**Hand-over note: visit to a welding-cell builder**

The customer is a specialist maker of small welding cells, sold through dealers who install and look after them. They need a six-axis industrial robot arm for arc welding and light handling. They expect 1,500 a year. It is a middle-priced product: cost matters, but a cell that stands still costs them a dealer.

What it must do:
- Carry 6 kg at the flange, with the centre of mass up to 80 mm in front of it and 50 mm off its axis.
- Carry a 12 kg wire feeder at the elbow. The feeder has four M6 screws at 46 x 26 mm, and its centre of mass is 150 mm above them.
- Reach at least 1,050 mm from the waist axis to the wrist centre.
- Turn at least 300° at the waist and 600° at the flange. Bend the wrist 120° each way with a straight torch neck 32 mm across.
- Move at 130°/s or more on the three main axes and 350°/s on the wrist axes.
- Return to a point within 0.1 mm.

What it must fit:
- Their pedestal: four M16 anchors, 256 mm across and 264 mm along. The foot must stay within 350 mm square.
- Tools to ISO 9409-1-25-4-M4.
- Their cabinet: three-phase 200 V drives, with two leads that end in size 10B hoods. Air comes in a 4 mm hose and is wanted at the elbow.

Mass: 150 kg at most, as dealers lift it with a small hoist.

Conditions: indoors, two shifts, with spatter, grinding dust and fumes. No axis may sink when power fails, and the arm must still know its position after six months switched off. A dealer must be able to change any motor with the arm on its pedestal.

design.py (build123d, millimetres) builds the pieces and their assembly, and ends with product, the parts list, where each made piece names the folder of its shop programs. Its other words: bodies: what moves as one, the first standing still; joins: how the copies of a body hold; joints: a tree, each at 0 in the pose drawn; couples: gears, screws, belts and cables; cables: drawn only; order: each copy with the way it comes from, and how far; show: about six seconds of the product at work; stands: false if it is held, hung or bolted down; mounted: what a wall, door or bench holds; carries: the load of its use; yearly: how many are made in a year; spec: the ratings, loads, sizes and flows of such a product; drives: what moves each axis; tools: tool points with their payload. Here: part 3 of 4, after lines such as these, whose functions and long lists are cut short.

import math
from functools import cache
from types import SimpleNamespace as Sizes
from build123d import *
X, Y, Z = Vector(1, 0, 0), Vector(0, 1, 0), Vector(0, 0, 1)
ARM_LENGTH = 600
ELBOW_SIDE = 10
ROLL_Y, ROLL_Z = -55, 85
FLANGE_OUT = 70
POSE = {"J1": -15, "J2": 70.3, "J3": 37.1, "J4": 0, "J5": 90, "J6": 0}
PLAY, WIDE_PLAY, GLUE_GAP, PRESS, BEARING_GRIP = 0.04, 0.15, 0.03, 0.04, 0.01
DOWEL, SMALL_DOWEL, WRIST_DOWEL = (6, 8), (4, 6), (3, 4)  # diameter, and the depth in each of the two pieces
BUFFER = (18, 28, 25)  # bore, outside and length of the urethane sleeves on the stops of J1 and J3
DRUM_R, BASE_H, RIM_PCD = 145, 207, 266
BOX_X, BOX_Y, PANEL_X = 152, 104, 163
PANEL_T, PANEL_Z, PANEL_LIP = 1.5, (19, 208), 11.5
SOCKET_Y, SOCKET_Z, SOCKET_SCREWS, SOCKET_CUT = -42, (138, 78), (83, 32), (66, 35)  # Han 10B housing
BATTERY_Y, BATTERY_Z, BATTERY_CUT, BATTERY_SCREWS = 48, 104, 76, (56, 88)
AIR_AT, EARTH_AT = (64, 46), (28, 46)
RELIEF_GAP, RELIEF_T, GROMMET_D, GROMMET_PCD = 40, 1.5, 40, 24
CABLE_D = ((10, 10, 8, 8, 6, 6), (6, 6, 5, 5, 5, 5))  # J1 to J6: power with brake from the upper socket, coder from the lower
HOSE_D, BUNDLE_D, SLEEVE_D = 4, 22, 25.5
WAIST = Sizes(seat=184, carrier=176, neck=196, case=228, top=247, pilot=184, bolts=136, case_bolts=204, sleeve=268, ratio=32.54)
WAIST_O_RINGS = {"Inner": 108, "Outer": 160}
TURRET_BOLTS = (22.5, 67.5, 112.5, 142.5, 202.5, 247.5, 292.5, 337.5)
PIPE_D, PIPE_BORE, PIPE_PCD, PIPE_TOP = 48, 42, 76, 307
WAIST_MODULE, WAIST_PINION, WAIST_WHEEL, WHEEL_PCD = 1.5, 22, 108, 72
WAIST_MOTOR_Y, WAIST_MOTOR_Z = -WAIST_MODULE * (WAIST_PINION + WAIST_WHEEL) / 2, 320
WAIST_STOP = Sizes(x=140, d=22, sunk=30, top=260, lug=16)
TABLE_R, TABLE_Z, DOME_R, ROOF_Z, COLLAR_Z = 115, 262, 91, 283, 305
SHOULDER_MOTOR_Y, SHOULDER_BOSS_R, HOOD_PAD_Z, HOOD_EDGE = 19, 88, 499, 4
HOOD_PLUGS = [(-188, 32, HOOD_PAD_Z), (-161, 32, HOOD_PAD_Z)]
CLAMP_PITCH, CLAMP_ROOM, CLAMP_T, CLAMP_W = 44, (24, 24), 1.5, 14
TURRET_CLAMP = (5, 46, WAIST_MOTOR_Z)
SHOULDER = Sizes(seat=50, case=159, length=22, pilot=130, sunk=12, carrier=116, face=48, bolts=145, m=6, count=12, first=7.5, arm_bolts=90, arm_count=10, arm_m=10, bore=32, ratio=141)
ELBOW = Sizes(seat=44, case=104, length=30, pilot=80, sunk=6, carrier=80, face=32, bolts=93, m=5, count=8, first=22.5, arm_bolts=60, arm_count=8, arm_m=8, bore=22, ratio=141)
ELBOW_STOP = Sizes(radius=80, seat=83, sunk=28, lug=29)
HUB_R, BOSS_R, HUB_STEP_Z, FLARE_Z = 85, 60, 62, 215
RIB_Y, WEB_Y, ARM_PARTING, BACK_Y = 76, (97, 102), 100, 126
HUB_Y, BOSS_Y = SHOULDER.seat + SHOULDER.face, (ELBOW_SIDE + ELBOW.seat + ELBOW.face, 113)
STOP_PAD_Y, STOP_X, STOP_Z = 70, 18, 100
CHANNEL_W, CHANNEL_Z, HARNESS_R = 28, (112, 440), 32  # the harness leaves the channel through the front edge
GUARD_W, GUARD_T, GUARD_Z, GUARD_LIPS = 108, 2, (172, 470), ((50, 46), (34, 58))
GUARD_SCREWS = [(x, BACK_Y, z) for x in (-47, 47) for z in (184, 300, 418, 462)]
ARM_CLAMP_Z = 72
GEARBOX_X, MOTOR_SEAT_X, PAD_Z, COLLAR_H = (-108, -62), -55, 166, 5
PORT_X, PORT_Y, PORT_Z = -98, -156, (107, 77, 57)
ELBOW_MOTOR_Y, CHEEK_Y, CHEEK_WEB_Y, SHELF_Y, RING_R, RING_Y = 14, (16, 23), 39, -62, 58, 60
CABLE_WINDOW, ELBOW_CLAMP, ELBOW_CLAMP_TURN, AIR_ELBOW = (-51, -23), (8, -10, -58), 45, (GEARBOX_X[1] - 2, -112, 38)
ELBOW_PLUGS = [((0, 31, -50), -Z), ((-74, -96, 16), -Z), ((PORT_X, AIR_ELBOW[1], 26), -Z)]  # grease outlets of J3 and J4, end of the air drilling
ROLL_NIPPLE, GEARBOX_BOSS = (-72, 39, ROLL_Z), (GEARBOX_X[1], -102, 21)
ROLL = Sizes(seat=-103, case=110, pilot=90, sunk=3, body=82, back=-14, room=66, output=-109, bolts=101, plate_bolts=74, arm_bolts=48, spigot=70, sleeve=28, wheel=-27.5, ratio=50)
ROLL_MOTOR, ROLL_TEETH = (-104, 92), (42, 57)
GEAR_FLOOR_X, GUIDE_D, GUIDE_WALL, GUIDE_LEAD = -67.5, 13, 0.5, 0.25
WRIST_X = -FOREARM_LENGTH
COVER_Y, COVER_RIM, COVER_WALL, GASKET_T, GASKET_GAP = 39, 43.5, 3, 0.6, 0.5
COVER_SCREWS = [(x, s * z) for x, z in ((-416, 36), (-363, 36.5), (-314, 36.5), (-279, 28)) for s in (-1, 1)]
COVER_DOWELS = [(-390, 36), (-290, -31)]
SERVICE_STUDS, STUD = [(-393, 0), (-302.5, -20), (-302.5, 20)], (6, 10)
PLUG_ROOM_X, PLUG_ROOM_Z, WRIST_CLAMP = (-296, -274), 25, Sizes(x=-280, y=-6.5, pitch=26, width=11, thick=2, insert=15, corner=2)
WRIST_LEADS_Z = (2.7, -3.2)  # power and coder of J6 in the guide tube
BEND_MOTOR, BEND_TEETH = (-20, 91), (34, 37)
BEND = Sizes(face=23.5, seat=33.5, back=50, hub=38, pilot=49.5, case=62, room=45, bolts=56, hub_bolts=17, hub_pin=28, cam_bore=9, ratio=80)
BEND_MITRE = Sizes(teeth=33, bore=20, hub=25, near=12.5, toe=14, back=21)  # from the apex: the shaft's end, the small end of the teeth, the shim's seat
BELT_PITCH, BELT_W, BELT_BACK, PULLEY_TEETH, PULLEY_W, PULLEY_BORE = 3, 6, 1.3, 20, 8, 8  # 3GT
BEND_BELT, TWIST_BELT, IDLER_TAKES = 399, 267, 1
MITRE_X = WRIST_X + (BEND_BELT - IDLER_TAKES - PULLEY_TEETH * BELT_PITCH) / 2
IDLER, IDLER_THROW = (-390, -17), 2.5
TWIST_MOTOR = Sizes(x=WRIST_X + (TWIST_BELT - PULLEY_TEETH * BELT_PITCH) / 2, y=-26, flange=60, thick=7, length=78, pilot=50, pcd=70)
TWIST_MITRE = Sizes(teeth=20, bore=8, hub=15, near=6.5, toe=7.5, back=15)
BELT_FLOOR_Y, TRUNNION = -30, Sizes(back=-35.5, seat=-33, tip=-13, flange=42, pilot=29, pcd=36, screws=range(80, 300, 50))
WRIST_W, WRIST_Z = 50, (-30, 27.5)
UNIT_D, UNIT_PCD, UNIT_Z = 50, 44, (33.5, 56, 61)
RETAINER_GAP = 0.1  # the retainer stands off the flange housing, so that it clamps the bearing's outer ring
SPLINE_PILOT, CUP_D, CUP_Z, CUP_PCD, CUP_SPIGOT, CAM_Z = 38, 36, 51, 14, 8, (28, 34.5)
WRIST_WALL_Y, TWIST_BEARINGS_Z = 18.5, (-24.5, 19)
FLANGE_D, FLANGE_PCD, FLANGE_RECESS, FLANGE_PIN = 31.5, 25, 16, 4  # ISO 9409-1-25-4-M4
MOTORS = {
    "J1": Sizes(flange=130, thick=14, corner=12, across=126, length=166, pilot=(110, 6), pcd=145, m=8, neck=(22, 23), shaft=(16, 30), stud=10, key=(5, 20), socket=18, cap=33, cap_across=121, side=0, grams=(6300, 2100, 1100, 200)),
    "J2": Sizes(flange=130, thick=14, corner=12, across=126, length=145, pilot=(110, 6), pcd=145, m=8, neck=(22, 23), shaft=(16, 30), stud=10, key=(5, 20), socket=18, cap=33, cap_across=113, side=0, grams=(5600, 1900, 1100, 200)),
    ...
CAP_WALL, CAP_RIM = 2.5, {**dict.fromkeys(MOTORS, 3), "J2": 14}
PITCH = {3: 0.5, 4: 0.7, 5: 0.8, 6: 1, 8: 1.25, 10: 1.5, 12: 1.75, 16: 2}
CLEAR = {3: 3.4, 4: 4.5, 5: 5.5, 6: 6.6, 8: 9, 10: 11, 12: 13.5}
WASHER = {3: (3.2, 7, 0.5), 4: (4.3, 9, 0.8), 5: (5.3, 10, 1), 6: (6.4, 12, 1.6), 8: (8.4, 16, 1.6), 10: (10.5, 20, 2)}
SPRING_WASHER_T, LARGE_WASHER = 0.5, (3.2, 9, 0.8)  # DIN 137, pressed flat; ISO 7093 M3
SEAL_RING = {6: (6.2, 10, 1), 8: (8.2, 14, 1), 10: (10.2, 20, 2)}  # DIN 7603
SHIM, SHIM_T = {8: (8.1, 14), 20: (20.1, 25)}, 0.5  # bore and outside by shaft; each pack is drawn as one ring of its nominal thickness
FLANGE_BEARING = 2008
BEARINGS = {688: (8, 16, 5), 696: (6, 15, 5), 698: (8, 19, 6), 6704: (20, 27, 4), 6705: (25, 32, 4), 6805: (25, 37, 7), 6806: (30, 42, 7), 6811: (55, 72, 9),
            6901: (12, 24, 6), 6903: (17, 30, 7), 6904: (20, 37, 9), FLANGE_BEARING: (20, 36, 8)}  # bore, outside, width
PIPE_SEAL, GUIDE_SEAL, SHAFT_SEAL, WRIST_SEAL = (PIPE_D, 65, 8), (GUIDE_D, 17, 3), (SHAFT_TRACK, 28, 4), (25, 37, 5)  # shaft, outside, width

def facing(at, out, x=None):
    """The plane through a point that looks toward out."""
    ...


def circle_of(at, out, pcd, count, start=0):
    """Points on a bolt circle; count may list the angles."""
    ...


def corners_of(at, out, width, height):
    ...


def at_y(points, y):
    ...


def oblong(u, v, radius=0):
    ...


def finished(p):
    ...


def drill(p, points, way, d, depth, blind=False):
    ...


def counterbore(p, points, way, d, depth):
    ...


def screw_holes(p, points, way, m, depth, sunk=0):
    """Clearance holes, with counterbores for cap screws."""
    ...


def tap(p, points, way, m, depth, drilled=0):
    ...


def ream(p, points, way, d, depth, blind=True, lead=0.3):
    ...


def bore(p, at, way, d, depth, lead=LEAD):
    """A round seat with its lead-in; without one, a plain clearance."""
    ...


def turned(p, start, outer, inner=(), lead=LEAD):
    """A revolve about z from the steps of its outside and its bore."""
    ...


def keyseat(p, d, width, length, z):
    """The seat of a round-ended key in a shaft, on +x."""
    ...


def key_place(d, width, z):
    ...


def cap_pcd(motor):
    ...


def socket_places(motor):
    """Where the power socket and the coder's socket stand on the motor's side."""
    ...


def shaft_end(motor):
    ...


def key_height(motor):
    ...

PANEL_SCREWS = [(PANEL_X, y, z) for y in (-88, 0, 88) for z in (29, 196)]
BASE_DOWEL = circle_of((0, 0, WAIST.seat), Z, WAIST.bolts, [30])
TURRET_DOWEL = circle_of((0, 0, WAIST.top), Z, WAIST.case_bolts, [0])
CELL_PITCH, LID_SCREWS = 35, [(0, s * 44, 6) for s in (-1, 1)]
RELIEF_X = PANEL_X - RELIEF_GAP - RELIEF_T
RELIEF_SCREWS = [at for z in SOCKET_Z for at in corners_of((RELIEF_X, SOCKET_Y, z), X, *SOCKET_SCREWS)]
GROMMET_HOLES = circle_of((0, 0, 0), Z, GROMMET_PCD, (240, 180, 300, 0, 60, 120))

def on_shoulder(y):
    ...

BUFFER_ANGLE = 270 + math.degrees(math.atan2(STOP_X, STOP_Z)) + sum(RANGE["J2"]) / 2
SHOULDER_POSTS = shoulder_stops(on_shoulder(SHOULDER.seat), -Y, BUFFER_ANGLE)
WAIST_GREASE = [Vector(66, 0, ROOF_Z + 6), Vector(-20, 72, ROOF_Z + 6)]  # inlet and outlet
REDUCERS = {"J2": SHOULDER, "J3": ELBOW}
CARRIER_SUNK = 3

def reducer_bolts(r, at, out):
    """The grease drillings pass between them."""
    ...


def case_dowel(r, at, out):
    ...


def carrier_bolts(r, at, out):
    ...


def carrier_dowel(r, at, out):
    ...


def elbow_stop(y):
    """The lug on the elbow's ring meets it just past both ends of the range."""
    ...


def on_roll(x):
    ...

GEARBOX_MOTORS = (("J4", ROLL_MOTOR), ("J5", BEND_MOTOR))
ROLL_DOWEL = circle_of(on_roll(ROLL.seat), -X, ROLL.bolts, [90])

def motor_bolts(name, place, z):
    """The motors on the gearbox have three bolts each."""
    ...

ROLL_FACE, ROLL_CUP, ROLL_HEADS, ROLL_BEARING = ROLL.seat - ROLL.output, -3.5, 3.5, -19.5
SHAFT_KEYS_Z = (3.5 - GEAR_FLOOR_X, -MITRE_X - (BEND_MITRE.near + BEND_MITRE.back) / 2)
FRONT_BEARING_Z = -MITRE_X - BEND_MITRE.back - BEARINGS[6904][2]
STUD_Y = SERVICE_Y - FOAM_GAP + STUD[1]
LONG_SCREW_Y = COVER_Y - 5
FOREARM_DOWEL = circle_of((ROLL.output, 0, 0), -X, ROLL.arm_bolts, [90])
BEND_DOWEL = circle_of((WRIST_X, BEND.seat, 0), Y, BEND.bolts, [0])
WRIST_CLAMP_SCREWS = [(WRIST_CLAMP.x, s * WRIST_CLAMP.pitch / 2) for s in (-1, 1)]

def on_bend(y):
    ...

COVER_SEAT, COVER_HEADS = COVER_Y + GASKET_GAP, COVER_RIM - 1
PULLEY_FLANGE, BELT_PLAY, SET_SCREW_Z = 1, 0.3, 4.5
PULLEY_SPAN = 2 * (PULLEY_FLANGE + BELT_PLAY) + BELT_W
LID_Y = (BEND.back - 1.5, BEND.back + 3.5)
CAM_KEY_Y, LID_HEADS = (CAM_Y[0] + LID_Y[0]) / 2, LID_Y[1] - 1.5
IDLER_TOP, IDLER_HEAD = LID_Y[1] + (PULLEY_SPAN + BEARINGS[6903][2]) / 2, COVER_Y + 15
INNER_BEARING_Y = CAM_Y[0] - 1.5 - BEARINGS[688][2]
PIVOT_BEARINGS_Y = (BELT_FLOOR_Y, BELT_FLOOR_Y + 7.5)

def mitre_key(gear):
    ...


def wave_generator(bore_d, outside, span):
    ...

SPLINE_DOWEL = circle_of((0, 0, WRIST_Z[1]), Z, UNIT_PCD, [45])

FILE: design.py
CAM_KEY_Z = CAM_Z[0] + 3.1
FLANGE_SHIM_Z = CUP_Z + BEARINGS[FLANGE_BEARING][2]


def wrist_outline():
    """The wrist housing from the side, as (x, z)."""
    with BuildSketch() as s:
        add(oblong((-WRIST_W / 2, WRIST_W / 2), WRIST_Z))
        fillet(s.vertices().group_by(Axis.Y)[0], 6)
    return s.sketch


def make_wrist_housing():
    half, (low, high) = WRIST_W / 2, TWIST_BEARINGS_Z
    ledge = high + BEARINGS[6901][2]
    with BuildPart() as p:
        extrude(Plane.XZ * wrist_outline(), half, both=True)
        # left: seal, pivot bearing, gear room; right: the hub of the bend gearbox
        bore(p, (0, -half, 0), Y, BEARINGS[6805][1] - BEARING_GRIP, half + TRUNNION.tip)
        bore(p, (0, TRUNNION.tip, 0), Y, 33, WRIST_WALL_Y - TRUNNION.tip, 0)
        bore(p, (0, half, 0), -Y, BEND.hub, half - BEND.face, 0.3)
        screw_holes(p, circle_of((0, BEND.face, 0), Y, BEND.hub_bolts, 6), -Y, 4, BEND.face - WRIST_WALL_Y)
        ream(p, circle_of((0, BEND.face, 0), Y, BEND.hub_pin, [0]), -Y, WRIST_DOWEL[0], BEND.face - WRIST_WALL_Y, blind=False)
        # top: circular spline and the bearings of the twist shaft
        bore(p, (0, 0, WRIST_Z[1]), -Z, SPLINE_PILOT, WRIST_Z[1] - ledge)
        bore(p, (0, 0, ledge), -Z, BEARINGS[6901][1] + GLUE_GAP, ledge - high)
        counterbore(p, [(0, 0, high)], -Z, TWIST_MITRE.teeth + 2, high - low - 5)
        bore(p, (0, 0, low + 5), -Z, BEARINGS[696][1] + BEARING_GRIP, 5.5)
        tap(p, circle_of((0, 0, WRIST_Z[1]), Z, UNIT_PCD, 8, 22.5), -Z, 3, 6.5)
        ream(p, SPLINE_DOWEL, -Z, *WRIST_DOWEL)
    return finished(p)


def make_twist_shaft():
    gear, (low, high) = TWIST_MITRE, TWIST_BEARINGS_Z
    with BuildPart() as p:
        turned(p, low, [(6 + BEARING_GRIP / 2, low + 5), (7.4, gear.near), (gear.bore + BEARING_GRIP, gear.back), (15, high), (12 + BEARING_GRIP, CAM_Z[0]), (gear.bore - PLAY / 2, CAM_Z[1] - 0.2)], lead=0.3)
        for z in (mitre_key(gear), CAM_KEY_Z):
            keyseat(p, gear.bore, 2, 6, z)
        tap(p, [(0, 0, CAM_Z[1] - 0.2)], -Z, 3, 9)
    return finished(p)


def make_flange_housing():
    top = UNIT_Z[1] - RETAINER_GAP
    with BuildPart() as p:
        turned(p, UNIT_Z[0], [(UNIT_D, top)], [(SPLINE_PILOT, CUP_Z - 1.5), (32, CUP_Z), (36 - BEARING_GRIP, top)], 0.3)
        screw_holes(p, circle_of((0, 0, top), Z, UNIT_PCD, 8, 22.5), -Z, 3, top - UNIT_Z[0])
    return finished(p)


def make_bearing_retainer():
    holes = circle_of((0, 0, UNIT_Z[2]), Z, UNIT_PCD, 8, 22.5)
    with BuildPart() as p:
        turned(p, UNIT_Z[1], [(UNIT_D, UNIT_Z[2])], [(36, UNIT_Z[1] + 3), (31, UNIT_Z[2])], 0.3)
        counterbore(p, holes, -Z, 6.5, 3.5)
        screw_holes(p, holes, -Z, 3, UNIT_Z[2] - UNIT_Z[1])
    return finished(p)


def make_tool_flange():
    face = (0, 0, FLANGE_OUT)
    with BuildPart() as p:
        turned(p, CUP_Z - 2.5, [(CUP_SPIGOT - BEARING_GRIP, CUP_Z), (20 + BEARING_GRIP, FLANGE_SHIM_Z + SHIM_T), (25, UNIT_Z[2] + 0.5), (36, UNIT_Z[2] + 3), (FLANGE_D - PLAY / 2, FLANGE_OUT)])
        bore(p, face, -Z, FLANGE_RECESS, 4)
        tap(p, circle_of(face, Z, FLANGE_PCD, 4, 45), -Z, 4, 6, 7.2)
        ream(p, circle_of(face, Z, FLANGE_PCD, [0]), -Z, FLANGE_PIN, 5)
        tap(p, circle_of((0, 0, CUP_Z), Z, CUP_PCD, 6), Z, 3, 7)
    return finished(p)


def make_circular_spline():
    with BuildPart() as p:
        turned(p, WRIST_Z[1] - 2, [(SPLINE_PILOT - PLAY / 2, WRIST_Z[1]), (UNIT_D, UNIT_Z[0]), (SPLINE_PILOT - PLAY / 2, UNIT_Z[0] + 2)], [(CUP_D + 0.2, UNIT_Z[0] + 2)], 0.3)
        screw_holes(p, circle_of((0, 0, UNIT_Z[0]), Z, UNIT_PCD, 8, 22.5), -Z, 3, UNIT_Z[0] - WRIST_Z[1])
        drill(p, SPLINE_DOWEL, Z, WRIST_DOWEL[0], UNIT_Z[0] - WRIST_Z[1])
    return p.part


def make_flexspline():
    with BuildPart() as p:
        turned(p, WRIST_Z[1], [(CUP_D, CUP_Z - 2.4), (23, CUP_Z)], [(CUP_D - 1, CUP_Z - 3), (CUP_SPIGOT, CUP_Z)], 0)
        drill(p, circle_of((0, 0, CUP_Z), Z, CUP_PCD, 6), -Z, CLEAR[3], 3)
    return p.part


def make_twist_wave_generator():
    return wave_generator(TWIST_MITRE.bore, CUP_D - 1.4, CAM_Z)


# ---------------------------------------------------------------- where each copy goes, in the order of assembly

BASE = Location()
TURRET = Rot(0, 0, POSE["J1"])
ARM = TURRET * Pos(on_shoulder(0)) * Rot(0, -POSE["J2"], 0)
CASING = ARM * Pos(0, ELBOW_SIDE, ARM_LENGTH) * Rot(0, POSE["J3"], 0)
FOREARM = CASING * Pos(on_roll(0)) * Rot(-POSE["J4"], 0, 0)
WRIST = FOREARM * Pos(WRIST_X, 0, 0) * Rot(0, POSE["J5"] - 90, 0)
FLANGE = WRIST * Rot(0, 0, POSE["J6"])

YELLOW, NAVY, RED, STEEL, BLACK = "#f5ee0a paint", "#2e3548 paint", "#e3101a plastic", "steel", "blackened steel"
ALUMINIUM, GEAR_STEEL = "aluminium A356", "case-hardening steel 16MnCr5"  # the links leave the foundry heat treated to T6, as their casting steps say
PLACES, PIECES, BODIES, JOINS = {}, {}, {"base": []}, []


def made(material, finish):
    return {"material": material, "finish": finish}


def bought(name, finish=STEEL, grams=0, material="steel", **more):
    return {"bought": name, "finish": finish, **({"grams": grams, "material": material} if grams else {}), **more}


def fit(name, body, piece, *places):
    """Enters a piece and its copies, and gives their names."""
    PIECES[name] = dict(piece) if "bought" in piece else {"folder": name.lower().replace(" ", "_"), **piece}
    known = PLACES.setdefault(name, [])
    names = [f"{name}-{len(known) + k + 1}" for k in range(len(places))]
    known += places
    BODIES.setdefault(body, []).extend(names)
    return names


def stand(frame, at, out, turn=0):
    return frame * facing(at, out).location * Rot(0, 0, turn)


def point(frame, *at):
    return [round(v, 3) for v in (frame * Pos(*at)).position]


def heading(frame, way):
    return [round(v, 7) for v in (frame * Pos(way)).position - frame.position]


def put(names, frame=None, way=Z, travel=40):
    return {"put": names, **({"from": heading(frame, way), "travel": travel} if frame else {})}


def group(name, frame, way, travel, *steps):
    return [{"group": name, "steps": list(steps)}, put([f"@{name}"], frame, way, travel)]


def screws(name, body, m, length, frame, points, out, finish=BLACK):
    return put(fit(name, body, bought(f"ISO4762 M{m}x{length}", finish), *(stand(frame, at, out) for at in points)), frame, out, length + 2)


def washers(name, body, m, frame, points, out, travel=15):
    return put(fit(name, body, bought(f"ISO7089 M{m}"), *(stand(frame, at, out) for at in points)), frame, out, travel)


def seal_rings(body, m, frame, points, out, travel=15):
    ring = bought(f"sealing ring DIN 7603 A {m} x {SEAL_RING[m][1]} x {SEAL_RING[m][2]}, soft iron", "zinc steel")
    return put(fit(f"Sealing ring M{m}", body, ring, *(stand(frame, at, out) for at in points)), frame, out, travel)


def sealing_bolt(body, frame, at, out):
    return [seal_rings(body, 6, frame, [at], out), screws("Sealing bolt", body, 6, 8, frame, [Vector(at) + out * SEAL_RING[6][2]], out)]


def male(d, length):
    return [{"male": True, "d": d, "pitch": PITCH[d], "from": [0, 0, 0], "to": [0, 0, -length]}]


def o_ring(name, body, size, frame, at, out):
    return put(fit(name, body, bought(f"ORING {size}", "black rubber"), stand(frame, at, out)), frame, out, 30)


def dowels(body, size, frame, points, out, into):
    d, depth = size
    names = fit(f"Dowel {d}x{2 * depth}", body, bought(f"ISO2338 {d}x{2 * depth}"), *(stand(frame, at - out * depth, out) for at in points))
    JOINS.extend([pin, into, "press"] for pin in names)  # m6 pins in H7 holes, both drawn at the nominal size
    return put(names, frame, out, depth + 6)


def diamond_pin(body, size, frame, at, out, into, centre):
    """It clocks what a close pilot or a round dowel at centre locates: its lands stand square to the line between them, so that their distance may scatter."""
    d, depth = size
    piece = bought(f"diamond locating pin {d} x {2 * depth}, hardened, shank p6, head f6")
    place = frame * facing(at - out * depth, out, at - Vector(centre)).location
    return put(joined(fit(f"Diamond pin {d}x{2 * depth}", body, piece, place), into), frame, out, depth + 6)


def key(body, width, length, frame, d, z):
    return put(fit(f"Key {width}x{length}", body, bought(f"parallel key DIN 6885 A {width}x{width}x{length}"), frame * key_place(d, width, z)), frame, X, 6)


def nipple(body, frame, at, out):
    return put(fit("Grease nipple", body, bought("grease nipple DIN 71412 A M6", "zinc steel", 3, threads=male(6, 5)), stand(frame, at, out)), frame, out, 16)


def joined(names, to, how="press"):
    JOINS.extend([name, to, how] for name in names if to)
    return names


def bearing(number, outer_body, inner_body, place, housing, shaft, seat="press", journal="press"):
    """Its two rings; a ring without a housing or a shaft to be joined to has a sliding seat."""
    d, outside, width = BEARINGS[number]
    kind = "sealed crossed roller bearing" if number == FLANGE_BEARING else f"ball bearing {number}-2RS"
    piece = bought(f"{kind}, {d} x {outside} x {width}", STEEL, round((outside ** 2 - d ** 2) * width / 450, 1))
    return (joined(fit(f"Bearing {number} outer ring", outer_body, piece, place), housing, seat)
            + joined(fit(f"Bearing {number} inner ring", inner_body, piece, place), shaft, journal))


def shaft_seal(name, body, size, place, housing, rubber="rubber NBR"):
    return joined(fit(name, body, bought("radial shaft seal {} x {} x {}".format(*size), "black rubber", size[1] * size[2] // 30, rubber), place), housing)


def shim(body, d, axis, z):
    """A pack that is made up to the gauged stack, and slid up to its shoulder."""
    piece = bought(f"precision shim rings {d} x {SHIM[d][1]}, pack of 0.1 to 0.9 in steps of 0.01")
    return put(fit(f"Shim {d}x{SHIM[d][1]}", body, piece, axis * Pos(0, 0, z)), axis, -Z, 42)


def buffered_stop(name, body, place, link, top):
    """A pin that is pressed into its link, with a urethane sleeve up to its top."""
    sleeve = bought("urethane spring {} x {} x {}, 90 Shore A".format(*BUFFER), "black rubber", 10, "rubber")
    return [put(joined(fit(name, body, made("mild steel S235", BLACK), place), link), place, Z, 35),
            put(joined(fit("Stop buffer", body, sleeve, place * Pos(0, 0, top - BUFFER[2])), f"{name}-1"), place, Z, 30)]


def mitre_gear(title, gear, body, apex, shaft):
    """It is pressed over its key, against a shim on a shoulder or a bearing; the shim sets it to the mounting distance at which it was lapped."""
    piece = bought(f"gear set of a 1:1 spiral bevel gearbox, module 1, {gear.teeth} teeth, lapped as a pair", STEEL, gear.hub - 5)
    return [shim(body, gear.bore, apex, gear.back - SHIM_T), key(body, 2, 6, apex, gear.bore, mitre_key(gear)),
            put(joined(fit(f"{title} mitre gear", body, piece, apex), shaft), apex, -Z, 42)]


def pulley(body, place, way):
    """A keyed pulley that comes along that way of its own frame; its set screw holds it on the shaft."""
    piece = bought(f"timing pulley 3GT, {PULLEY_TEETH} teeth, one flange, bore {PULLEY_BORE} with keyway", STEEL, 11)
    screw = stand(place, (0.01 - PULLEY_BORE / 2 - 4, 0, SET_SCREW_Z), -X)
    return [key(body, 2, 6, place, PULLEY_BORE, PULLEY_W / 2), put(fit("Pulley", body, piece, place), place, way, 12),
            put(fit("Pulley set screw", body, bought("ISO4026 M3x4", BLACK), screw), place, -X, 6)]


def timing_belt(name, length, y):
    piece = bought(f"timing belt {length}-3GT-{BELT_W}", "black rubber", length // 65, "rubber CR")
    return {"put": fit(name, "forearm", piece, FOREARM * Pos(0, y, 0)), "in_place": "wound"}


def meshed(angle, count, other, toward):
    """The turn of a gear that meshes with one turned by angle, whose centre it sees from the direction toward."""
    return toward + 180 + 180 / other + (toward - angle) * count / other

def motor(name, body, place, rating, gear, turn=0):
    """A servo motor gets its gear and its cap aside, and goes onto its seat over an O-ring."""
    m, rotor, shaft = MOTORS[name], f"{name} rotor", place * Rot(0, 0, turn)
    unit = f"AC servo motor {rating}, with 90 V holding brake and absolute pulse coder"
    sockets = [[{"male": True, "d": m.socket, "pitch": 1, "from": point(at, 0, 0, 0), "to": point(at, 0, 0, 6)}] for at in socket_places(m)]
    cap = {"J1": "Waist coder cap", "J2": "Shoulder coder cap", "J5": "Small coder cap"}.get(name, "Elbow coder cap")
    stud = [{"male": True, "d": m.stud, "pitch": PITCH[m.stud], "from": [0, 0, shaft_end(m)], "to": [0, 0, shaft_end(m) - m.stud - 1.5]}]
    long, cord, on_washer = 20 if name == "J2" else 8, 3 if m.flange > 100 else 2, stand(place, (0, 0, shaft_end(m) - WASHER[m.stud][2]), -Z)
    steps = [
        put(fit(f"{name} motor stator", body, bought(unit, NAVY, m.grams[0], threads=sockets[0]), place) + fit(f"{name} motor rotor", rotor, bought(unit, STEEL, m.grams[1], threads=stud), shaft)
            + fit(f"{name} motor brake", body, bought(unit, BLACK, m.grams[2]), place) + fit(f"{name} pulse coder", body, bought(unit, "aluminium", m.grams[3], "aluminium", threads=sockets[1]), place)),
        key(rotor, *m.key, shaft, m.shaft[0], key_height(m)),
        put(fit(gear[0], rotor, gear[1], shaft * Pos(0, 0, shaft_end(m))), place, -Z, m.shaft[1] + 16),
        washers(f"Shaft washer M{m.stud}", rotor, m.stud, place, [(0, 0, shaft_end(m))], -Z),
        put(fit(f"Spring washer M{m.stud}", rotor, bought(f"DIN137 M{m.stud}"), on_washer), place, -Z, 15),
        put(fit(f"Shaft nut M{m.stud}", rotor, bought(f"ISO4032 M{m.stud}"), on_washer * Pos(0, 0, SPRING_WASHER_T)), place, -Z, 15),
        put(fit(cap, body, made("PC", RED), place * Pos(0, 0, m.length) * Rot(0, 0, m.side)), place, Z, 40),
        screws(f"Cap screw M3x{long}", body, 3, long, place, circle_of((0, 0, m.length + CAP_RIM[name]), Z, cap_pcd(m), 8, 22.5), Z, STEEL)]
    ring = [{"male": False, "d": m.socket, "pitch": 1, "from": [0, 0, 1], "to": [0, 0, 6]}]
    plug = bought(f"keyed angle plug with coupling ring M{m.socket}x1, {23 if m.socket > 12 else 12} A", "aluminium", 2 * m.socket - 16, "aluminium", threads=ring)
    for at in plug_places(name, place):
        steps.append(put(fit(f"Motor plug M{m.socket}", body, plug, at), at, Z, 10))
    under = [washers(f"Washer M{m.m}", body, m.m, place, motor_bolts(name, BASE, m.thick), Z)] if name in ("J1", "J4", "J5") else []
    return [o_ring(f"Motor O-ring {m.pilot[0]}", body, f"{m.pilot[0] - 2 * cord}x{cord}", place, (0, 0, -m.pilot[1] - 0.4 * cord), Z),
            *group(f"{name} motor", place, Z, m.stud + 8 - shaft_end(m), *steps), *under,
            screws(f"Motor bolt M{m.m}", body, m.m, 25 if m.m == 8 else 20, place, motor_bolts(name, BASE, m.thick + WASHER[m.m][2] * len(under)), Z, STEEL)]


PLUG_TURNS = {"J1": (0, 0), "J2": (-50, -45), "J3": (-90, -130), "J4": (-90, -130), "J5": (-90, -50)}
MOTOR_PLACES = {"J1": facing((0, WAIST_MOTOR_Y, WAIST_MOTOR_Z), Z, Y).location, "J2": facing(on_shoulder(SHOULDER_MOTOR_Y), -Y).location, "J3": facing((0, ELBOW_MOTOR_Y, 0), -Y, -Z).location,
                **{name: facing((MOTOR_SEAT_X, *at), X).location for name, at in GEARBOX_MOTORS}}


def plug_places(name, place):
    return [place * at * Rot(0, 0, turn) for at, turn in zip(socket_places(MOTORS[name]), PLUG_TURNS[name])]


def reducer(name, title, unit, grams, body, link, frame, at):
    """A cycloidal reducer: its case is bolted to the motor's side, and its carrier takes the upper arm."""
    r, place = REDUCERS[name], stand(frame, at, Y)
    carrier = stand(ARM, (0, r.seat, 0) if name == "J2" else (0, r.seat + ELBOW_SIDE, ARM_LENGTH), Y)
    parts = fit(f"{title} reducer case", body, bought(unit, YELLOW if name == "J2" else BLACK, grams[0]), place)
    parts += fit(f"{title} reducer carrier", "upper arm", bought(unit, BLACK, grams[1]), carrier)
    top = (0, 0, r.face + CARRIER_SUNK)
    return [o_ring(f"{title} case O-ring", body, f"{r.pilot - 4}x2", place, (0, 0, -r.sunk - 0.8), Z),
            diamond_pin(body, DOWEL, frame, *case_dowel(r, at, Y), Y, link, at), put(parts, place, Z, 50),
            screws(f"{title} case bolt", body, r.m, 25 if name == "J2" else 35, place, reducer_bolts(r, (0, 0, r.length - r.m - 1), Z), Z),
            diamond_pin("upper arm", DOWEL, carrier, *carrier_dowel(r, top, Z), Z, parts[1], top),
            o_ring(f"{title} carrier O-ring", "upper arm", f"{r.bore + 10}x2", place, Vector(top) - Z * 0.8, Z)]


def arm_bolts(title, r, at):
    """Their washers keep the heads from settling into the aluminium."""
    heads = carrier_bolts(r, Vector(at) - Y * r.arm_m, Y)
    return [washers(f"Washer M{r.arm_m}", "upper arm", r.arm_m, ARM, [head - Y * WASHER[r.arm_m][2] for head in heads], Y),
            screws(f"{title} arm bolt", "upper arm", r.arm_m, 30, ARM, heads, Y)]


def harness_sleeve(body, place):
    return fit("Harness sleeve", body, bought(f"slit cable sleeve {BUNDLE_D} x {SLEEVE_D} x {CLAMP_W}", "black rubber", 3, "rubber NBR"), place * Pos(0, 0, -CLAMP_W / 2))


def clamp(body, place):
    """A saddle that squeezes a rubber sleeve round the harness."""
    sleeve = harness_sleeve(body, stand(place, (0, 0, CLAMP_ROOM[1] / 2), Y))
    saddle = fit("Cable clamp", body, made("steel DC01", "zinc steel"), place)
    JOINS.append([*sleeve, *saddle, "clamp"])
    return [put(sleeve, place, Z, 30), put(saddle, place, Z, 30),
            screws("Clamp screw", body, 5, 8, place, [(s * CLAMP_PITCH / 2, 0, CLAMP_T) for s in (-1, 1)], Z)]


WAIST_UNIT = "hollow cycloidal reducer size 50C, 32.54:1, 490 N m, with main bearings and oil seal"
SHOULDER_UNIT = "cycloidal reducer size 42N, 141:1, 412 N m, with main bearings and oil seal"
ELBOW_UNIT = "cycloidal reducer size 12N, 141:1, 120 N m, with main bearings and oil seal"
ROLL_UNIT = "hollow flat strain wave gearbox size 25, 50:1, 27 N m, with crossed roller bearing and seals"
BEND_UNIT = "flat strain wave gearbox size 17, 80:1, 15 N m, with crossed roller bearing and oil seal"
TWIST_UNIT = "strain wave gear set size 14, high torque, 50:1, 7 N m"
TWIST_SERVO = "flat AC servo motor 60 mm, 200 V 0.1 kW, 0.32 N m, 5000 rpm, with 90 V holding brake and absolute pulse coder"
SOCKET_INSERTS = ("modules EE and 2 x DD: 8 contacts 16 A 400 V, 24 contacts 10 A 250 V, and earth", "insert 42 DD: 42 contacts 10 A 250 V, and earth")
GEAR, TURNED = made(GEAR_STEEL, STEEL), made("steel C45", STEEL)

PANEL = stand(BASE, (PANEL_X + PANEL_T, 0, 0), X)
BATTERY = PANEL * Pos(BATTERY_Y, BATTERY_Z, 0)
SOCKETS = [PANEL * Pos(SOCKET_Y, z, 0) for z in SOCKET_Z]
EARTH_LUG = stand(BASE, (PANEL_X - 0.6, *EARTH_AT), -X, 90)
CENTRE = TURRET * Pos(0, 0, WAIST.sleeve)
GEARBOX_SEAT, ROLL_OUTPUT = stand(CASING, on_roll(ROLL.seat), -X), stand(FOREARM, (ROLL.seat, 0, 0), -X)
ROLL_AXIS = stand(FOREARM, (0, 0, 0), -X)
BEND_AXIS, CROSS_AXIS, IDLER_AXIS = stand(FOREARM, on_bend(0), Y), stand(FOREARM, (MITRE_X, 0, 0), Y, 180), stand(FOREARM, (IDLER[0], 0, IDLER[1]), Y)
PIVOT_AXIS, BEND_HUB = BEND_AXIS * Rot(0, 0, 180), stand(WRIST, (0, 0, 0), Y)
TWIST_SEAT = stand(FOREARM, (TWIST_MOTOR.x, TWIST_MOTOR.y, 0), Y)
COVER_PINS = at_y(COVER_DOWELS, COVER_RIM - SMALL_DOWEL[1])
HARNESS_EXIT = Vector(CLAMP_W - BOSS_R, (WEB_Y[1] + BACK_Y) / 2, CHANNEL_Z[1])


def roll_turn(at, counts):
    return meshed(0, counts[1], counts[0], math.degrees(math.atan2(at[1] - ROLL_Z, at[0] - ROLL_Y)))


def on_axis(axis, z, over=False):
    """A place on a shaft's axis, upright or turned over."""
    return axis * Pos(0, 0, z) * Rot(180 * over, 0, 0)


# The screws of reducers, gears and shafts go in with threadlocker, which isn't listed as a join
ORDER = [
    put(fit("Base", "base", made("cast iron", YELLOW), BASE)),
    # waist
    *buffered_stop("Waist stop", "base", Pos(WAIST_STOP.x, 0, BASE_H), "Base-1", WAIST_STOP.top - BASE_H),
    *(o_ring(f"{side} base O-ring", "base", f"{d}x2", BASE, (0, 0, WAIST.seat + 0.8), Z) for side, d in WAIST_O_RINGS.items()),
    diamond_pin("base", DOWEL, BASE, *BASE_DOWEL, Z, "Base-1", (0, 0, WAIST.seat)),
    *group("waist reducer", BASE, Z, 60,
           put(fit("Waist reducer carrier", "base", bought(WAIST_UNIT, STEEL, 9400), BASE) + fit("Waist reducer case", "turret", bought(WAIST_UNIT, YELLOW, 5200), TURRET)
               + fit("Waist reducer input", "centre gear", bought(WAIST_UNIT, STEEL, 600), TURRET)),
           o_ring("Pipe O-ring", "base", "60x3", BASE, (0, 0, WAIST.seat + 1.2), -Z),
           put(fit("Cable pipe", "base", made("steel C45", STEEL), BASE), BASE, -Z, 130),
           screws("Pipe screw", "base", 4, 10, BASE, circle_of((0, 0, WAIST.seat - 4), Z, PIPE_PCD, 4, 45), -Z)),
    screws("Waist reducer bolt", "base", 12, 80, BASE, circle_of((0, 0, 242), Z, WAIST.bolts, 6), Z),
    put(fit("Centre gear", "centre gear", GEAR, CENTRE), BASE, Z, 50),
    screws("Centre gear screw", "centre gear", 4, 12, CENTRE, circle_of((0, 0, 6), Z, WHEEL_PCD, 6), Z),
    put(bearing(6811, "turret", "centre gear", Pos(0, 0, ROOF_Z), "Turret-1", "Centre gear-1", "glue"), BASE, Z, 30),
    o_ring("Turret O-ring", "turret", "180x2", BASE, (0, 0, WAIST.top + 3.8), Z),
    *group("turret", BASE, Z, 70, put(fit("Turret", "turret", made(ALUMINIUM, YELLOW), TURRET)),
           put(shaft_seal("Pipe oil seal", "turret", PIPE_SEAL, Pos(0, 0, ROOF_Z + 10), "Turret-1"), BASE, -Z, 60),
           diamond_pin("turret", DOWEL, TURRET, *TURRET_DOWEL, -Z, "Turret-1", (0, 0, WAIST.top))),
    washers("Washer M10", "turret", 10, TURRET, circle_of((0, 0, TABLE_Z), Z, WAIST.case_bolts, TURRET_BOLTS[:5] + TURRET_BOLTS[7:]), Z, 60),
    seal_rings("turret", 10, TURRET, circle_of((0, 0, TABLE_Z), Z, WAIST.case_bolts, TURRET_BOLTS[5:7]), Z, 60),  # these two bolts stand in the grease
    screws("Turret bolt", "turret", 10, 50, TURRET, circle_of((0, 0, TABLE_Z + 2), Z, WAIST.case_bolts, TURRET_BOLTS), Z),
    nipple("turret", TURRET, WAIST_GREASE[0], Z),
    *sealing_bolt("turret", TURRET, WAIST_GREASE[1], Z),
    *clamp("turret", TURRET * Pos(TURRET_CLAMP)),
    *motor("J1", "turret", TURRET * MOTOR_PLACES["J1"], "130 mm, 200 V 1.4 kW, 4 N m, 4000 rpm", ("Waist pinion", GEAR), meshed(0, WAIST_WHEEL, WAIST_PINION, -90) - 90),
    # shoulder
    *reducer("J2", "Shoulder", SHOULDER_UNIT, (2100, 4200), "turret", "Turret-1", TURRET, on_shoulder(SHOULDER.seat)),
    put(fit("Shoulder buffer", "turret", made("rubber NBR", "black rubber"), stand(TURRET, on_shoulder(SHOULDER.seat), Y, -BUFFER_ANGLE)), TURRET, Y, 60),
    put(joined(fit("Shoulder stop", "turret", made("steel C45", BLACK), *(stand(TURRET, at, Y) for at in SHOULDER_POSTS)), "Turret-1"), TURRET, Y, 60),
    *group("upper arm", ARM, Y, 60, put(fit("Upper arm", "upper arm", made(ALUMINIUM, YELLOW), ARM)),
           *buffered_stop("Elbow stop", "upper arm", stand(ARM, *elbow_stop(ELBOW_STOP.seat), -Y), "Upper arm-1", BUFFER[2]),
           screws("Arm stop screw", "upper arm", 16, 20, ARM, [(-STOP_X, STOP_PAD_Y, STOP_Z)], -Y, STEEL)),
    *arm_bolts("Shoulder", SHOULDER, (0, BACK_Y, 0)),
    nipple("upper arm", ARM, (0, BACK_Y - 10, 0), Y),
    *motor("J2", "turret", TURRET * MOTOR_PLACES["J2"], "130 mm, 200 V 1.2 kW, 3.6 N m, 4000 rpm", ("Shoulder input gear", bought(SHOULDER_UNIT, STEEL, 110))),
    seal_rings("turret", 8, TURRET, HOOD_PLUGS, Z),
    *(put(fit(name, "turret", bought(kind, "zinc steel", 8, threads=male(8, 6.6)), stand(TURRET, Vector(at) + Z * SEAL_RING[8][2], Z)), TURRET, Z, 16)
      for name, kind, at in zip(("Grease inlet", "Grease relief valve"), ("grease nipple M8", "grease relief fitting M8, 0.3 bar"), HOOD_PLUGS)),
    # elbow
    *group("elbow", CASING, -Y, 40, put(fit("Elbow casing", "elbow", made(ALUMINIUM, YELLOW), CASING)),
           put(shaft_seal("Guide tube seal", "elbow", GUIDE_SEAL, stand(CASING, on_roll(GEAR_FLOOR_X + BEARINGS[6704][2] + 0.5), X), "Elbow casing-1"), CASING, -X, 60),
           *reducer("J3", "Elbow", ELBOW_UNIT, (780, 1450), "elbow", "Elbow casing-1", CASING, (0, ELBOW.seat, 0))),
    *arm_bolts("Elbow", ELBOW, (0, BOSS_Y[1], ARM_LENGTH)),
    nipple("upper arm", ARM, (0, BOSS_Y[1], ARM_LENGTH), Y),
    nipple("elbow", CASING, ROLL_NIPPLE, Y),
    *(step for at, out in ELBOW_PLUGS for step in sealing_bolt("elbow", CASING, at, out)),
    put(fit("Air elbow", "elbow", bought("swivel push-in elbow M5 for 4 mm hose", "brass", 5, "brass", threads=male(5, 4)), stand(CASING, AIR_ELBOW, X)), CASING, X, 10),
    *motor("J3", "elbow", CASING * MOTOR_PLACES["J3"], "90 mm, 200 V 0.5 kW, 1.1 N m, 5000 rpm, long shaft", ("Elbow input gear", bought(ELBOW_UNIT, STEEL, 40))),
    put(fit("Port plug", "elbow", bought("hex socket screw plug M10 with a seal in its collar", YELLOW, 7, threads=male(10, 7)),
            *(stand(CASING, (PORT_X, PORT_Y, z), -Y) for z in PORT_Z)), CASING, -Y, 12),
    # roll: the forearm is bolted on from inside the gearbox, before the wave generator goes in
    o_ring("Roll O-ring", "elbow", f"{ROLL.pilot - 4}x2", GEARBOX_SEAT, (0, 0, -ROLL.sunk - 0.8), Z),
    diamond_pin("elbow", SMALL_DOWEL, CASING, *ROLL_DOWEL, -X, "Elbow casing-1", on_roll(ROLL.seat)),
    *group("forearm", CASING, -X, 70,
           put(fit("Forearm", "forearm", made(ALUMINIUM, YELLOW), FOREARM)),
           *group("drive shaft", FOREARM, X, 160, put(fit("Drive shaft", "drive shaft", TURNED, ROLL_AXIS)),
                  put(bearing(6904, "forearm", "drive shaft", on_axis(ROLL_AXIS, FRONT_BEARING_Z), "Forearm-1", "Drive shaft-1", "glue"), FOREARM, -X, 25),
                  *mitre_gear("Bend", BEND_MITRE, "drive shaft", on_axis(ROLL_AXIS, -MITRE_X, over=True), "Drive shaft-1")),
           put(joined(fit("Guide tube", "forearm", made("stainless steel 304", STEEL), ROLL_AXIS), "Forearm-1", "glue"), FOREARM, X, 220),
           diamond_pin("forearm", SMALL_DOWEL, FOREARM, *FOREARM_DOWEL, X, "Forearm-1", (ROLL.output, 0, 0)),
           *group("roll gearbox", FOREARM, X, 70,
                  put(fit("Roll gearbox case", "elbow", bought(ROLL_UNIT, BLACK, 350), GEARBOX_SEAT) + fit("Roll gearbox output", "forearm", bought(ROLL_UNIT, STEEL, 360), ROLL_OUTPUT)),
                  put(shaft_seal("Drive shaft seal", "forearm", SHAFT_SEAL, on_axis(ROLL_OUTPUT, 1.5), "Roll gearbox output-1", "rubber FKM"), FOREARM, -X, 15)),
           seal_rings("forearm", 6, ROLL_OUTPUT, circle_of((0, 0, ROLL_HEADS), Z, ROLL.arm_bolts, 6), -Z, 20),
           screws("Forearm bolt", "forearm", 6, 14, ROLL_OUTPUT, circle_of((0, 0, ROLL_HEADS - SEAL_RING[6][2]), Z, ROLL.arm_bolts, 6), -Z),
           *group("roll input", FOREARM, X, 60, put(fit("Roll wave generator", "roll input", bought(ROLL_UNIT, STEEL, 200), GEARBOX_SEAT)),
                  put(bearing(6806, "elbow", "roll input", on_axis(GEARBOX_SEAT, ROLL_BEARING), "Roll bearing plate-1", "Roll wave generator-1", "glue"), FOREARM, X, 20),
                  put(fit("Roll bearing plate", "elbow", TURNED, GEARBOX_SEAT), FOREARM, X, 20),
                  key("roll input", 2, 6, GEARBOX_SEAT, ROLL.sleeve, ROLL.wheel + 3),
                  put(joined(fit("Roll wheel", "roll input", GEAR, on_axis(GEARBOX_SEAT, ROLL.wheel)), "Roll wave generator-1"), FOREARM, X, 15),  # the shaft's bare front end stands on the anvil
                  put(bearing(6705, "forearm", "roll input", on_axis(GEARBOX_SEAT, ROLL_CUP), None, "Roll wave generator-1"), FOREARM, -X, 10)),
           screws("Bearing plate screw", "elbow", 3, 8, GEARBOX_SEAT, circle_of((0, 0, ROLL.back - 3), Z, ROLL.plate_bolts, 4, 45), -Z),
           key("drive shaft", 2, 6, ROLL_AXIS, BEND_MITRE.bore, SHAFT_KEYS_Z[0]),
           # wheel and inner ring slide up to the shoulder with anaerobic retaining compound, against fretting; the key carries the torque, and the casing shuts both in
           put(joined(fit("Bend wheel", "drive shaft", GEAR, on_axis(ROLL_AXIS, -GEAR_FLOOR_X)), "Drive shaft-1", "glue"), FOREARM, X, 25),
           put(bearing(6704, "elbow", "drive shaft", on_axis(ROLL_AXIS, -GEAR_FLOOR_X, over=True), None, "Drive shaft-1", journal="glue"), FOREARM, X, 20)),
    screws("Roll gearbox bolt", "elbow", 4, 14, GEARBOX_SEAT, circle_of((0, 0, 6), Z, ROLL.bolts, 8, 22.5), Z),
    *motor("J4", "elbow", CASING * MOTOR_PLACES["J4"], "90 mm, 200 V 0.5 kW, 1 N m, 5000 rpm", ("Roll pinion", GEAR), roll_turn(ROLL_MOTOR, ROLL_TEETH)),
    *motor("J5", "elbow", CASING * MOTOR_PLACES["J5"], "62 mm, 200 V 0.1 kW, 0.32 N m, 6000 rpm", ("Bend pinion", GEAR), roll_turn(BEND_MOTOR, BEND_TEETH)),
    # bend: the wrist hangs on the gearbox's crossed rollers; the gearbox, the wrist and the mitre gears are packed with grease
    *group("wrist", FOREARM, -X, 70, put(fit("Wrist housing", "wrist", made("aluminium 6061-T6", YELLOW), WRIST)),
           put(bearing(6805, "wrist", "forearm", on_axis(BEND_AXIS, TRUNNION.tip, over=True), "Wrist housing-1", None), FOREARM, -Y, 20),
           put(shaft_seal("Wrist seal", "wrist", WRIST_SEAL, on_axis(BEND_AXIS, WRIST_SEAL[2] - WRIST_W / 2, over=True), "Wrist housing-1"), FOREARM, -Y, 10)),
    diamond_pin("forearm", WRIST_DOWEL, FOREARM, *BEND_DOWEL, Y, "Forearm-1", on_bend(BEND.seat)),
    *group("bend gearbox", FOREARM, Y, 30,
           put(fit("Bend gearbox case", "forearm", bought(BEND_UNIT, BLACK, 210), BEND_AXIS) + fit("Bend gearbox output", "wrist", bought(BEND_UNIT, STEEL, 145), BEND_HUB)),
           diamond_pin("wrist", WRIST_DOWEL, BEND_HUB, *circle_of((0, 0, BEND.face), Z, BEND.hub_pin, [0]), -Z, "Bend gearbox output-1", (0, 0, BEND.face))),
    screws("Bend hub screw", "wrist", 4, 12, BEND_HUB, circle_of((0, 0, WRIST_WALL_Y), Z, BEND.hub_bolts, 6), -Z),
    *group("bend input", FOREARM, Y, 25, put(fit("Bend input shaft", "bend input", TURNED, BEND_AXIS)),
           put(bearing(688, "wrist", "bend input", on_axis(BEND_AXIS, INNER_BEARING_Y), None, "Bend input shaft-1"), FOREARM, -Y, 10),
           key("bend input", 2, 6, BEND_AXIS, BEND.cam_bore, CAM_KEY_Y),
           put(joined(fit("Bend wave generator", "bend input", bought(BEND_UNIT, STEEL, 65), BEND_AXIS), "Bend input shaft-1"), FOREARM, Y, 25),
           put(bearing(688, "forearm", "bend input", on_axis(BEND_AXIS, LID_Y[0]), "Bend lid-1", "Bend input shaft-1", "glue"), FOREARM, Y, 20)),
    o_ring("Bend lid O-ring", "forearm", "48x1", BEND_AXIS, (0, 0, BEND.back - 0.4), Z),
    put(fit("Bend lid", "forearm", TURNED, BEND_AXIS), FOREARM, Y, 20),
    screws("Bend gearbox screw", "forearm", 3, 25, BEND_AXIS, circle_of((0, 0, LID_HEADS), Z, BEND.bolts, 6, 30), Z),
    *group("cross shaft", FOREARM, Y, 35, put(fit("Cross shaft", "cross shaft", TURNED, CROSS_AXIS)),
           *(put(bearing(6904, "forearm", "cross shaft", on_axis(CROSS_AXIS, COVER_Y - k * BEARINGS[6904][2]), "Forearm-1", "Cross shaft-1", "glue"), FOREARM, -Y, 30) for k in (1, 2)),
           *mitre_gear("Bend", BEND_MITRE, "cross shaft", CROSS_AXIS, "Cross shaft-1")),
    *pulley("bend input", on_axis(BEND_AXIS, LID_Y[1]), Z),
    *pulley("cross shaft", on_axis(CROSS_AXIS, LID_Y[1] + PULLEY_SPAN, over=True), -Z),
    # twist: the liquid gasket between the flange unit's rings isn't drawn
    *group("twist shaft", WRIST, Z, 60, put(fit("Twist shaft", "twist input", TURNED, WRIST)),
           *mitre_gear("Twist", TWIST_MITRE, "twist input", WRIST, "Twist shaft-1"),
           put(bearing(696, "wrist", "twist input", on_axis(WRIST, TWIST_BEARINGS_Z[0]), None, "Twist shaft-1"), WRIST, -Z, 10),
           put(bearing(6901, "wrist", "twist input", on_axis(WRIST, TWIST_BEARINGS_Z[1]), "Wrist housing-1", "Twist shaft-1", "glue"), WRIST, Z, 20),
           key("twist input", 2, 6, WRIST, TWIST_MITRE.bore, CAM_KEY_Z),
           put(fit("Twist wave generator", "twist input", bought(TWIST_UNIT, STEEL, 35), WRIST), WRIST, Z, 12),
           put(fit("Wave generator washer", "twist input", bought("large washer ISO 7093 M3"), on_axis(WRIST, CAM_Z[1])), WRIST, Z, 10),
           screws("Wave generator screw", "twist input", 3, 8, WRIST, [(0, 0, CAM_Z[1] + LARGE_WASHER[2])], Z)),
    *group("trunnion", FOREARM, -Y, 40, put(fit("Hollow pivot", "forearm", TURNED, BEND_AXIS)),
           *group("pivot shaft", FOREARM, Y, 30, put(fit("Pivot shaft", "pivot shaft", TURNED, PIVOT_AXIS)),
                  put(bearing(698, "forearm", "pivot shaft", on_axis(PIVOT_AXIS, PIVOT_BEARINGS_Y[1]), "Hollow pivot-1", "Pivot shaft-1"), FOREARM, -Y, 25),
                  *mitre_gear("Twist", TWIST_MITRE, "pivot shaft", on_axis(PIVOT_AXIS, 0, over=True), "Pivot shaft-1")),
           put(bearing(698, "forearm", "pivot shaft", on_axis(PIVOT_AXIS, PIVOT_BEARINGS_Y[0]), "Hollow pivot-1", "Pivot shaft-1"), FOREARM, -Y, 20),
           *pulley("pivot shaft", on_axis(PIVOT_AXIS, BELT_FLOOR_Y, over=True), Z)),
    screws("Pivot screw", "forearm", 3, 8, BEND_AXIS, circle_of((0, 0, TRUNNION.back), Z, TRUNNION.pcd, TRUNNION.screws), -Z),
    diamond_pin("wrist", WRIST_DOWEL, WRIST, *SPLINE_DOWEL, Z, "Wrist housing-1", (0, 0, WRIST_Z[1])),
    put(fit("Circular spline", "wrist", bought(TWIST_UNIT, STEEL, 42), WRIST), WRIST, Z, 20),
    *group("flange unit", WRIST, Z, 30, put(fit("Tool flange", "flange", TURNED, FLANGE)),
           shim("flange", BEARINGS[FLANGE_BEARING][0], FLANGE, FLANGE_SHIM_Z),  # it sets the inner ring 0.01 to 0.03 proud of its journal, so that the flexspline's boss clamps it
           put(fit("Bearing retainer", "wrist", TURNED, WRIST), WRIST, -Z, 15),
           put(bearing(FLANGE_BEARING, "wrist", "flange", on_axis(WRIST, CUP_Z), "Flange housing-1", "Tool flange-1"), WRIST, -Z, 12),
           put(fit("Flange housing", "wrist", TURNED, WRIST), WRIST, -Z, 12),
           put(fit("Flexspline", "flange", bought(TWIST_UNIT, STEEL, 15), FLANGE), WRIST, -Z, 22),
           screws("Flexspline screw", "flange", 3, 8, FLANGE, circle_of((0, 0, CUP_Z - 3), Z, CUP_PCD, 6), -Z)),
    screws("Flange unit screw", "wrist", 3, 35, WRIST, circle_of((0, 0, UNIT_Z[2] - 3.5), Z, UNIT_PCD, 8, 22.5), Z),
    *group("twist motor", FOREARM, Y, 85,
           put(fit("J6 motor stator", "forearm", bought(TWIST_SERVO, NAVY, 640), TWIST_SEAT) + fit("J6 motor rotor", "J6 rotor", bought(TWIST_SERVO, STEEL, 150), TWIST_SEAT)),
           *pulley("J6 rotor", on_axis(TWIST_SEAT, BELT_FLOOR_Y - PULLEY_SPAN - TWIST_MOTOR.y), -Z)),
    washers("Washer M4", "forearm", 4, TWIST_SEAT, circle_of((0, 0, TWIST_MOTOR.thick), Z, TWIST_MOTOR.pcd, 4, 45), Z, 75),
    screws("Motor bolt M4", "forearm", 4, 16, TWIST_SEAT, circle_of((0, 0, TWIST_MOTOR.thick + WASHER[4][2]), Z, TWIST_MOTOR.pcd, 4, 45), Z),
    # belts, the plug and clamp of J6, and the forearm's covers
    timing_belt("Twist belt", TWIST_BELT, BELT_FLOOR_Y - PULLEY_SPAN / 2),
    {"put": joined(fit("Wrist plug", "forearm", bought("keyed latching plug, 6 contacts 5 A 250 V and 7 screened for the coder", "black plastic", 4, "PA6"), TWIST_SEAT), "J6 motor stator-1", "snap"),
     "path": [heading(FOREARM, X * 6.3), heading(FOREARM, -Y * 50)]},
    put(fit("Clamp insert", "forearm", bought("split cable grommet, 15 mm square, for 2 cables", "black rubber", 2, "rubber NBR"), stand(FOREARM, (WRIST_CLAMP.x - WRIST_CLAMP.width / 2, 0, 0), X)), FOREARM, -Y, 50),
    put(fit("Forearm clamp", "forearm", made("steel DC01", "zinc steel"), FOREARM), FOREARM, -Y, 40),
    screws("Forearm clamp screw", "forearm", 5, 10, FOREARM, at_y(WRIST_CLAMP_SCREWS, WRIST_CLAMP.y - WRIST_CLAMP.thick), -Y),
    *group("service cover", FOREARM, -Y, 20, put(fit("Service cover", "forearm", made("steel DC01", YELLOW), FOREARM)),
           put(joined(fit("Cover stud", "forearm", bought("tapped welding stud ISO 13918 IT M4, 6 x 10", STEEL, 1.5),
                          *(stand(FOREARM, at, Y) for at in at_y(SERVICE_STUDS, STUD_Y - STUD[1]))), "Service cover-1", "weld"), FOREARM, Y, 10),
           put(fit("Service gasket", "forearm", made("foam", "black rubber"), FOREARM), FOREARM, Y, 15)),
    screws("Long service screw", "forearm", 4, 70, FOREARM, at_y(SERVICE_STUDS[:1], LONG_SCREW_Y), Y),
    screws("Service screw", "forearm", 4, 10, FOREARM, at_y(SERVICE_STUDS[1:], TWIST_MOTOR.y), Y),
    *group("idler", FOREARM, Y, 30, put(fit("Idler post", "forearm", TURNED, IDLER_AXIS)),
           put(bearing(6903, "idler", "forearm", on_axis(IDLER_AXIS, IDLER_TOP, over=True), None, "Idler post-1"), FOREARM, Y, 10)),
    screws("Idler screw", "forearm", 5, 25, IDLER_AXIS, [(IDLER_THROW, 0, IDLER_HEAD)], Z),
    timing_belt("Bend belt", BEND_BELT, LID_Y[1] + PULLEY_SPAN / 2),
    dowels("forearm", SMALL_DOWEL, FOREARM, COVER_PINS[:1], Y, "Forearm-1"),
    diamond_pin("forearm", SMALL_DOWEL, FOREARM, COVER_PINS[1], Y, "Forearm-1", COVER_PINS[0]),
    put(fit("Cover gasket", "forearm", made("rubber NBR", "black rubber"), FOREARM), FOREARM, Y, 30),
    put(fit("Gear cover", "forearm", made(ALUMINIUM, YELLOW), FOREARM), FOREARM, Y, 30),
    screws("Cover screw", "forearm", 4, 10, FOREARM, at_y(COVER_SCREWS, COVER_HEADS), Y, YELLOW),
    # clamps, guard and connector panel; the harness is threaded before them, which is no step here
    *clamp("upper arm", stand(ARM, (0, BACK_Y, ARM_CLAMP_Z), Y)),
    *clamp("elbow", stand(CASING, ELBOW_CLAMP, -Z, ELBOW_CLAMP_TURN)),
    put(harness_sleeve("upper arm", stand(ARM, HARNESS_EXIT, X)), ARM, Y, 30),  # the guard squeezes it
    put(fit("Cable guard", "upper arm", made("structural steel S355", YELLOW), ARM), ARM, Y, 30),
    screws("Guard screw", "upper arm", 5, 10, ARM, [Vector(at) + Y * GUARD_T for at in GUARD_SCREWS], Y),

    *group("panel", BASE, X, 70, put(fit("Connector panel", "base", made("steel DC01", YELLOW), BASE)),
           *(put(fit(f"{title} socket", "base", bought(f"Han 10B bulkhead socket with lever, {insert}", "#8d9096 paint", 240, "aluminium"), place), BASE, X, 20)
             for title, insert, place in zip(("Power", "Coder"), SOCKET_INSERTS, SOCKETS)),
           put(fit("Battery case", "base", bought("battery case for four D cells, with contacts, 0.5 A resettable fuse and brass inserts", "black plastic", 110, "ABS"), BATTERY), BASE, X, 65),
           screws("Battery case screw", "base", 4, 6, BATTERY, corners_of((0, 0, -PANEL_T), Z, *BATTERY_SCREWS), -Z),
           put(fit("Standoff", "base", bought(f"hexagon spacer M4 x {RELIEF_GAP}, male and female", "zinc steel", 12, threads=male(4, 6)),
                   *(stand(BASE, (PANEL_X, at.Y, at.Z), -X) for at in RELIEF_SCREWS)), BASE, -X, 10),
           *group("strain relief", BASE, -X, 20, put(fit("Relief plate", "base", made("steel DC01", "zinc steel"), BASE)),
                  *(put(fit(f"{title} grommet", "base", bought(f"split cable grommet {GROMMET_D} mm for {len(sizes)} cables", "black rubber", 8, "rubber NBR"), stand(BASE, (RELIEF_X, SOCKET_Y, z), X)), BASE, -X, 10)
                    for title, sizes, z in zip(("Power", "Coder"), CABLE_D, SOCKET_Z))),
           screws("Relief screw", "base", 4, 8, BASE, RELIEF_SCREWS, -X),
           put(fit("Cell", "base", bought("alkaline cell LR20 1.5 V", "zinc steel", 140), *(BATTERY * Pos(at) for at in corners_of((0, 0, -55.5), Z, CELL_PITCH, CELL_PITCH))), BASE, X, 65),
           put(fit("Battery cover", "base", bought("lid of the battery case", "black plastic", 22, "ABS"), BATTERY), BASE, X, 10),
           screws("Battery cover screw", "base", 4, 8, BATTERY, [Vector(at) + Z * 3 for at in LID_SCREWS], Z),
           put(fit("Air fitting", "base", bought("bulkhead push-in air fitting M10 for 4 mm hose", "brass", 22, "brass", threads=male(10, 14)), PANEL * Pos(*AIR_AT)), BASE, X, 20),
           put(fit("Air fitting nut", "base", bought("ISO4032 M10"), stand(BASE, (PANEL_X, *AIR_AT), -X)), BASE, -X, 16),
           screws("Earth screw", "base", 5, 10, PANEL, [(*EARTH_AT, 0)], Z, "zinc steel"),
           put(fit("Earth washer", "base", bought("serrated lock washer DIN 6798 A M5", "zinc steel"), stand(BASE, (PANEL_X, *EARTH_AT), -X)), BASE, -X, 12),
           put(fit("Earth lug", "base", bought("crimp ring terminal M5, 2.5 mm2", "zinc steel", 1, "copper"), EARTH_LUG), BASE, -X, 12),
           put(fit("Earth nut", "base", bought("ISO4032 M5"), EARTH_LUG * Pos(0, 0, 0.8)), BASE, -X, 12)),
    screws("Panel screw", "base", 5, 10, BASE, [Vector(at) + X * PANEL_T for at in PANEL_SCREWS], X),
]
JOINS += [[f"{title} grommet-1", "Relief plate-1", "press"] for title in ("Power", "Coder")]  # they also hold by their lips

# ---------------------------------------------------------------- harness

FRAMES = {"base": BASE, "turret": TURRET, "upper arm": ARM, "elbow": CASING, "forearm": FOREARM, "wrist": WRIST}
STRANDS = {("J3", 0): (0, -6), ("J3", 1): (-6.5, -5.3), ("J4", 0): (0, 6), ("J4", 1): (6.5, -5.3), ("J5", 0): (5, 0), ("J5", 1): (6.5, 5.3),
           ("J6", 0): (-5, 0), ("J6", 1): (-6.5, 5.3), ("air", None): (0, 0)}  # where power (0) and coder (1) lie in the bundle, at its end


def run(body, radius, *corners):
    """A cable's way on one body: straight between the corners, and round at each. Gives (body, point, direction)."""
    corners = [(FRAMES[body] * Pos(at)).position for at in corners]
    ways = [(b - a).normalized() for a, b in zip(corners, corners[1:])]
    way = [(corners[0], ways[0])]
    for at, before, after in zip(corners[1:], ways, ways[1:]):
        half = math.radians(before.get_angle(after)) / 2
        if half > 0.01:
            middle = at + (after - before).normalized() * radius * (1 / math.cos(half) - 1)
            way += [(at - before * radius * math.tan(half), before), *[(middle, (before + after).normalized())] * (half > 0.4), (at + after * radius * math.tan(half), after)]
    return [(body, at, along) for at, along in way + [(corners[-1], ways[-1])]]


def strand(bundle, offset):
    """One cable of a bundle, which keeps its place in it."""
    out, last = [], bundle[0][2]
    for body, at, along in bundle:
        if last.cross(along).length > 1e-6:
            offset = offset.rotate(Axis((0, 0, 0), last.cross(along)), last.get_angle(along))
        out.append((body, at + offset, along))
        last = along
    return out


def from_panel(socket, pin, at):
    """From a socket through its grommet, or from the air fitting, under the deck to the foot of the cable pipe."""
    y, z = AIR_AT if socket is None else (SOCKET_Y + GROMMET_HOLES[pin].X, SOCKET_Z[socket] + GROMMET_HOLES[pin].Y)
    return run("base", HARNESS_R, (PANEL_X + PANEL_T - 14, y, z), (104, y, z), (at.X, at.Y, z - 18), (at.X, at.Y, WAIST.seat - 6))


def into_plug(name, k, straight):
    size, plug = MOTORS[name].socket, plug_places(name, MOTOR_PLACES[name])[k]
    return [point(plug, size + out, 0, size * 0.75) for out in (straight, 0)]


def cable(d, *ways):
    return {"d": d, "finish": "black rubber", "through": [[body, [round(v, 2) for v in at], [round(v, 4) for v in along]] for way in ways for body, at, along in way]}


def on_elbow(name, k, end):
    """The way of one lead from the end of the bundle, in the casing's window."""
    if name == "air":
        inlet = Vector(AIR_ELBOW) + (9, 14, 0)
        return run("elbow", 16, end, (end.X, end.Y, inlet.Z - 6), inlet + Y * 10, inlet)
    radius = 3.1 * CABLE_D[k][int(name[1]) - 1]
    if name == "J6":
        z, tube = WRIST_LEADS_Z[k], on_roll(MOTOR_SEAT_X - 10)
        return (run("elbow", radius, end, (end.X, end.Y, 20), (z - 22, ROLL_Y, 56), (z - 22, ROLL_Y, ROLL_Z + z), tube + Z * z)
                + run("forearm", radius, (PLUG_ROOM_X[1] + 10, 0, z), (TWIST_MOTOR.x + TWIST_MOTOR.flange / 2 + 16, 0, z)))
    plug = into_plug(name, k, 1 + 8 * k)
    corners = {"J3": [(end.X, end.Y, 17 * k)], "J4": [(end.X, end.Y, 20), (-22, plug[0][1], plug[0][2])], "J5": [(end.X, end.Y, 24), (-24, plug[0][1], plug[0][2])]}[name]
    return run("elbow", radius, end, *corners, *plug)
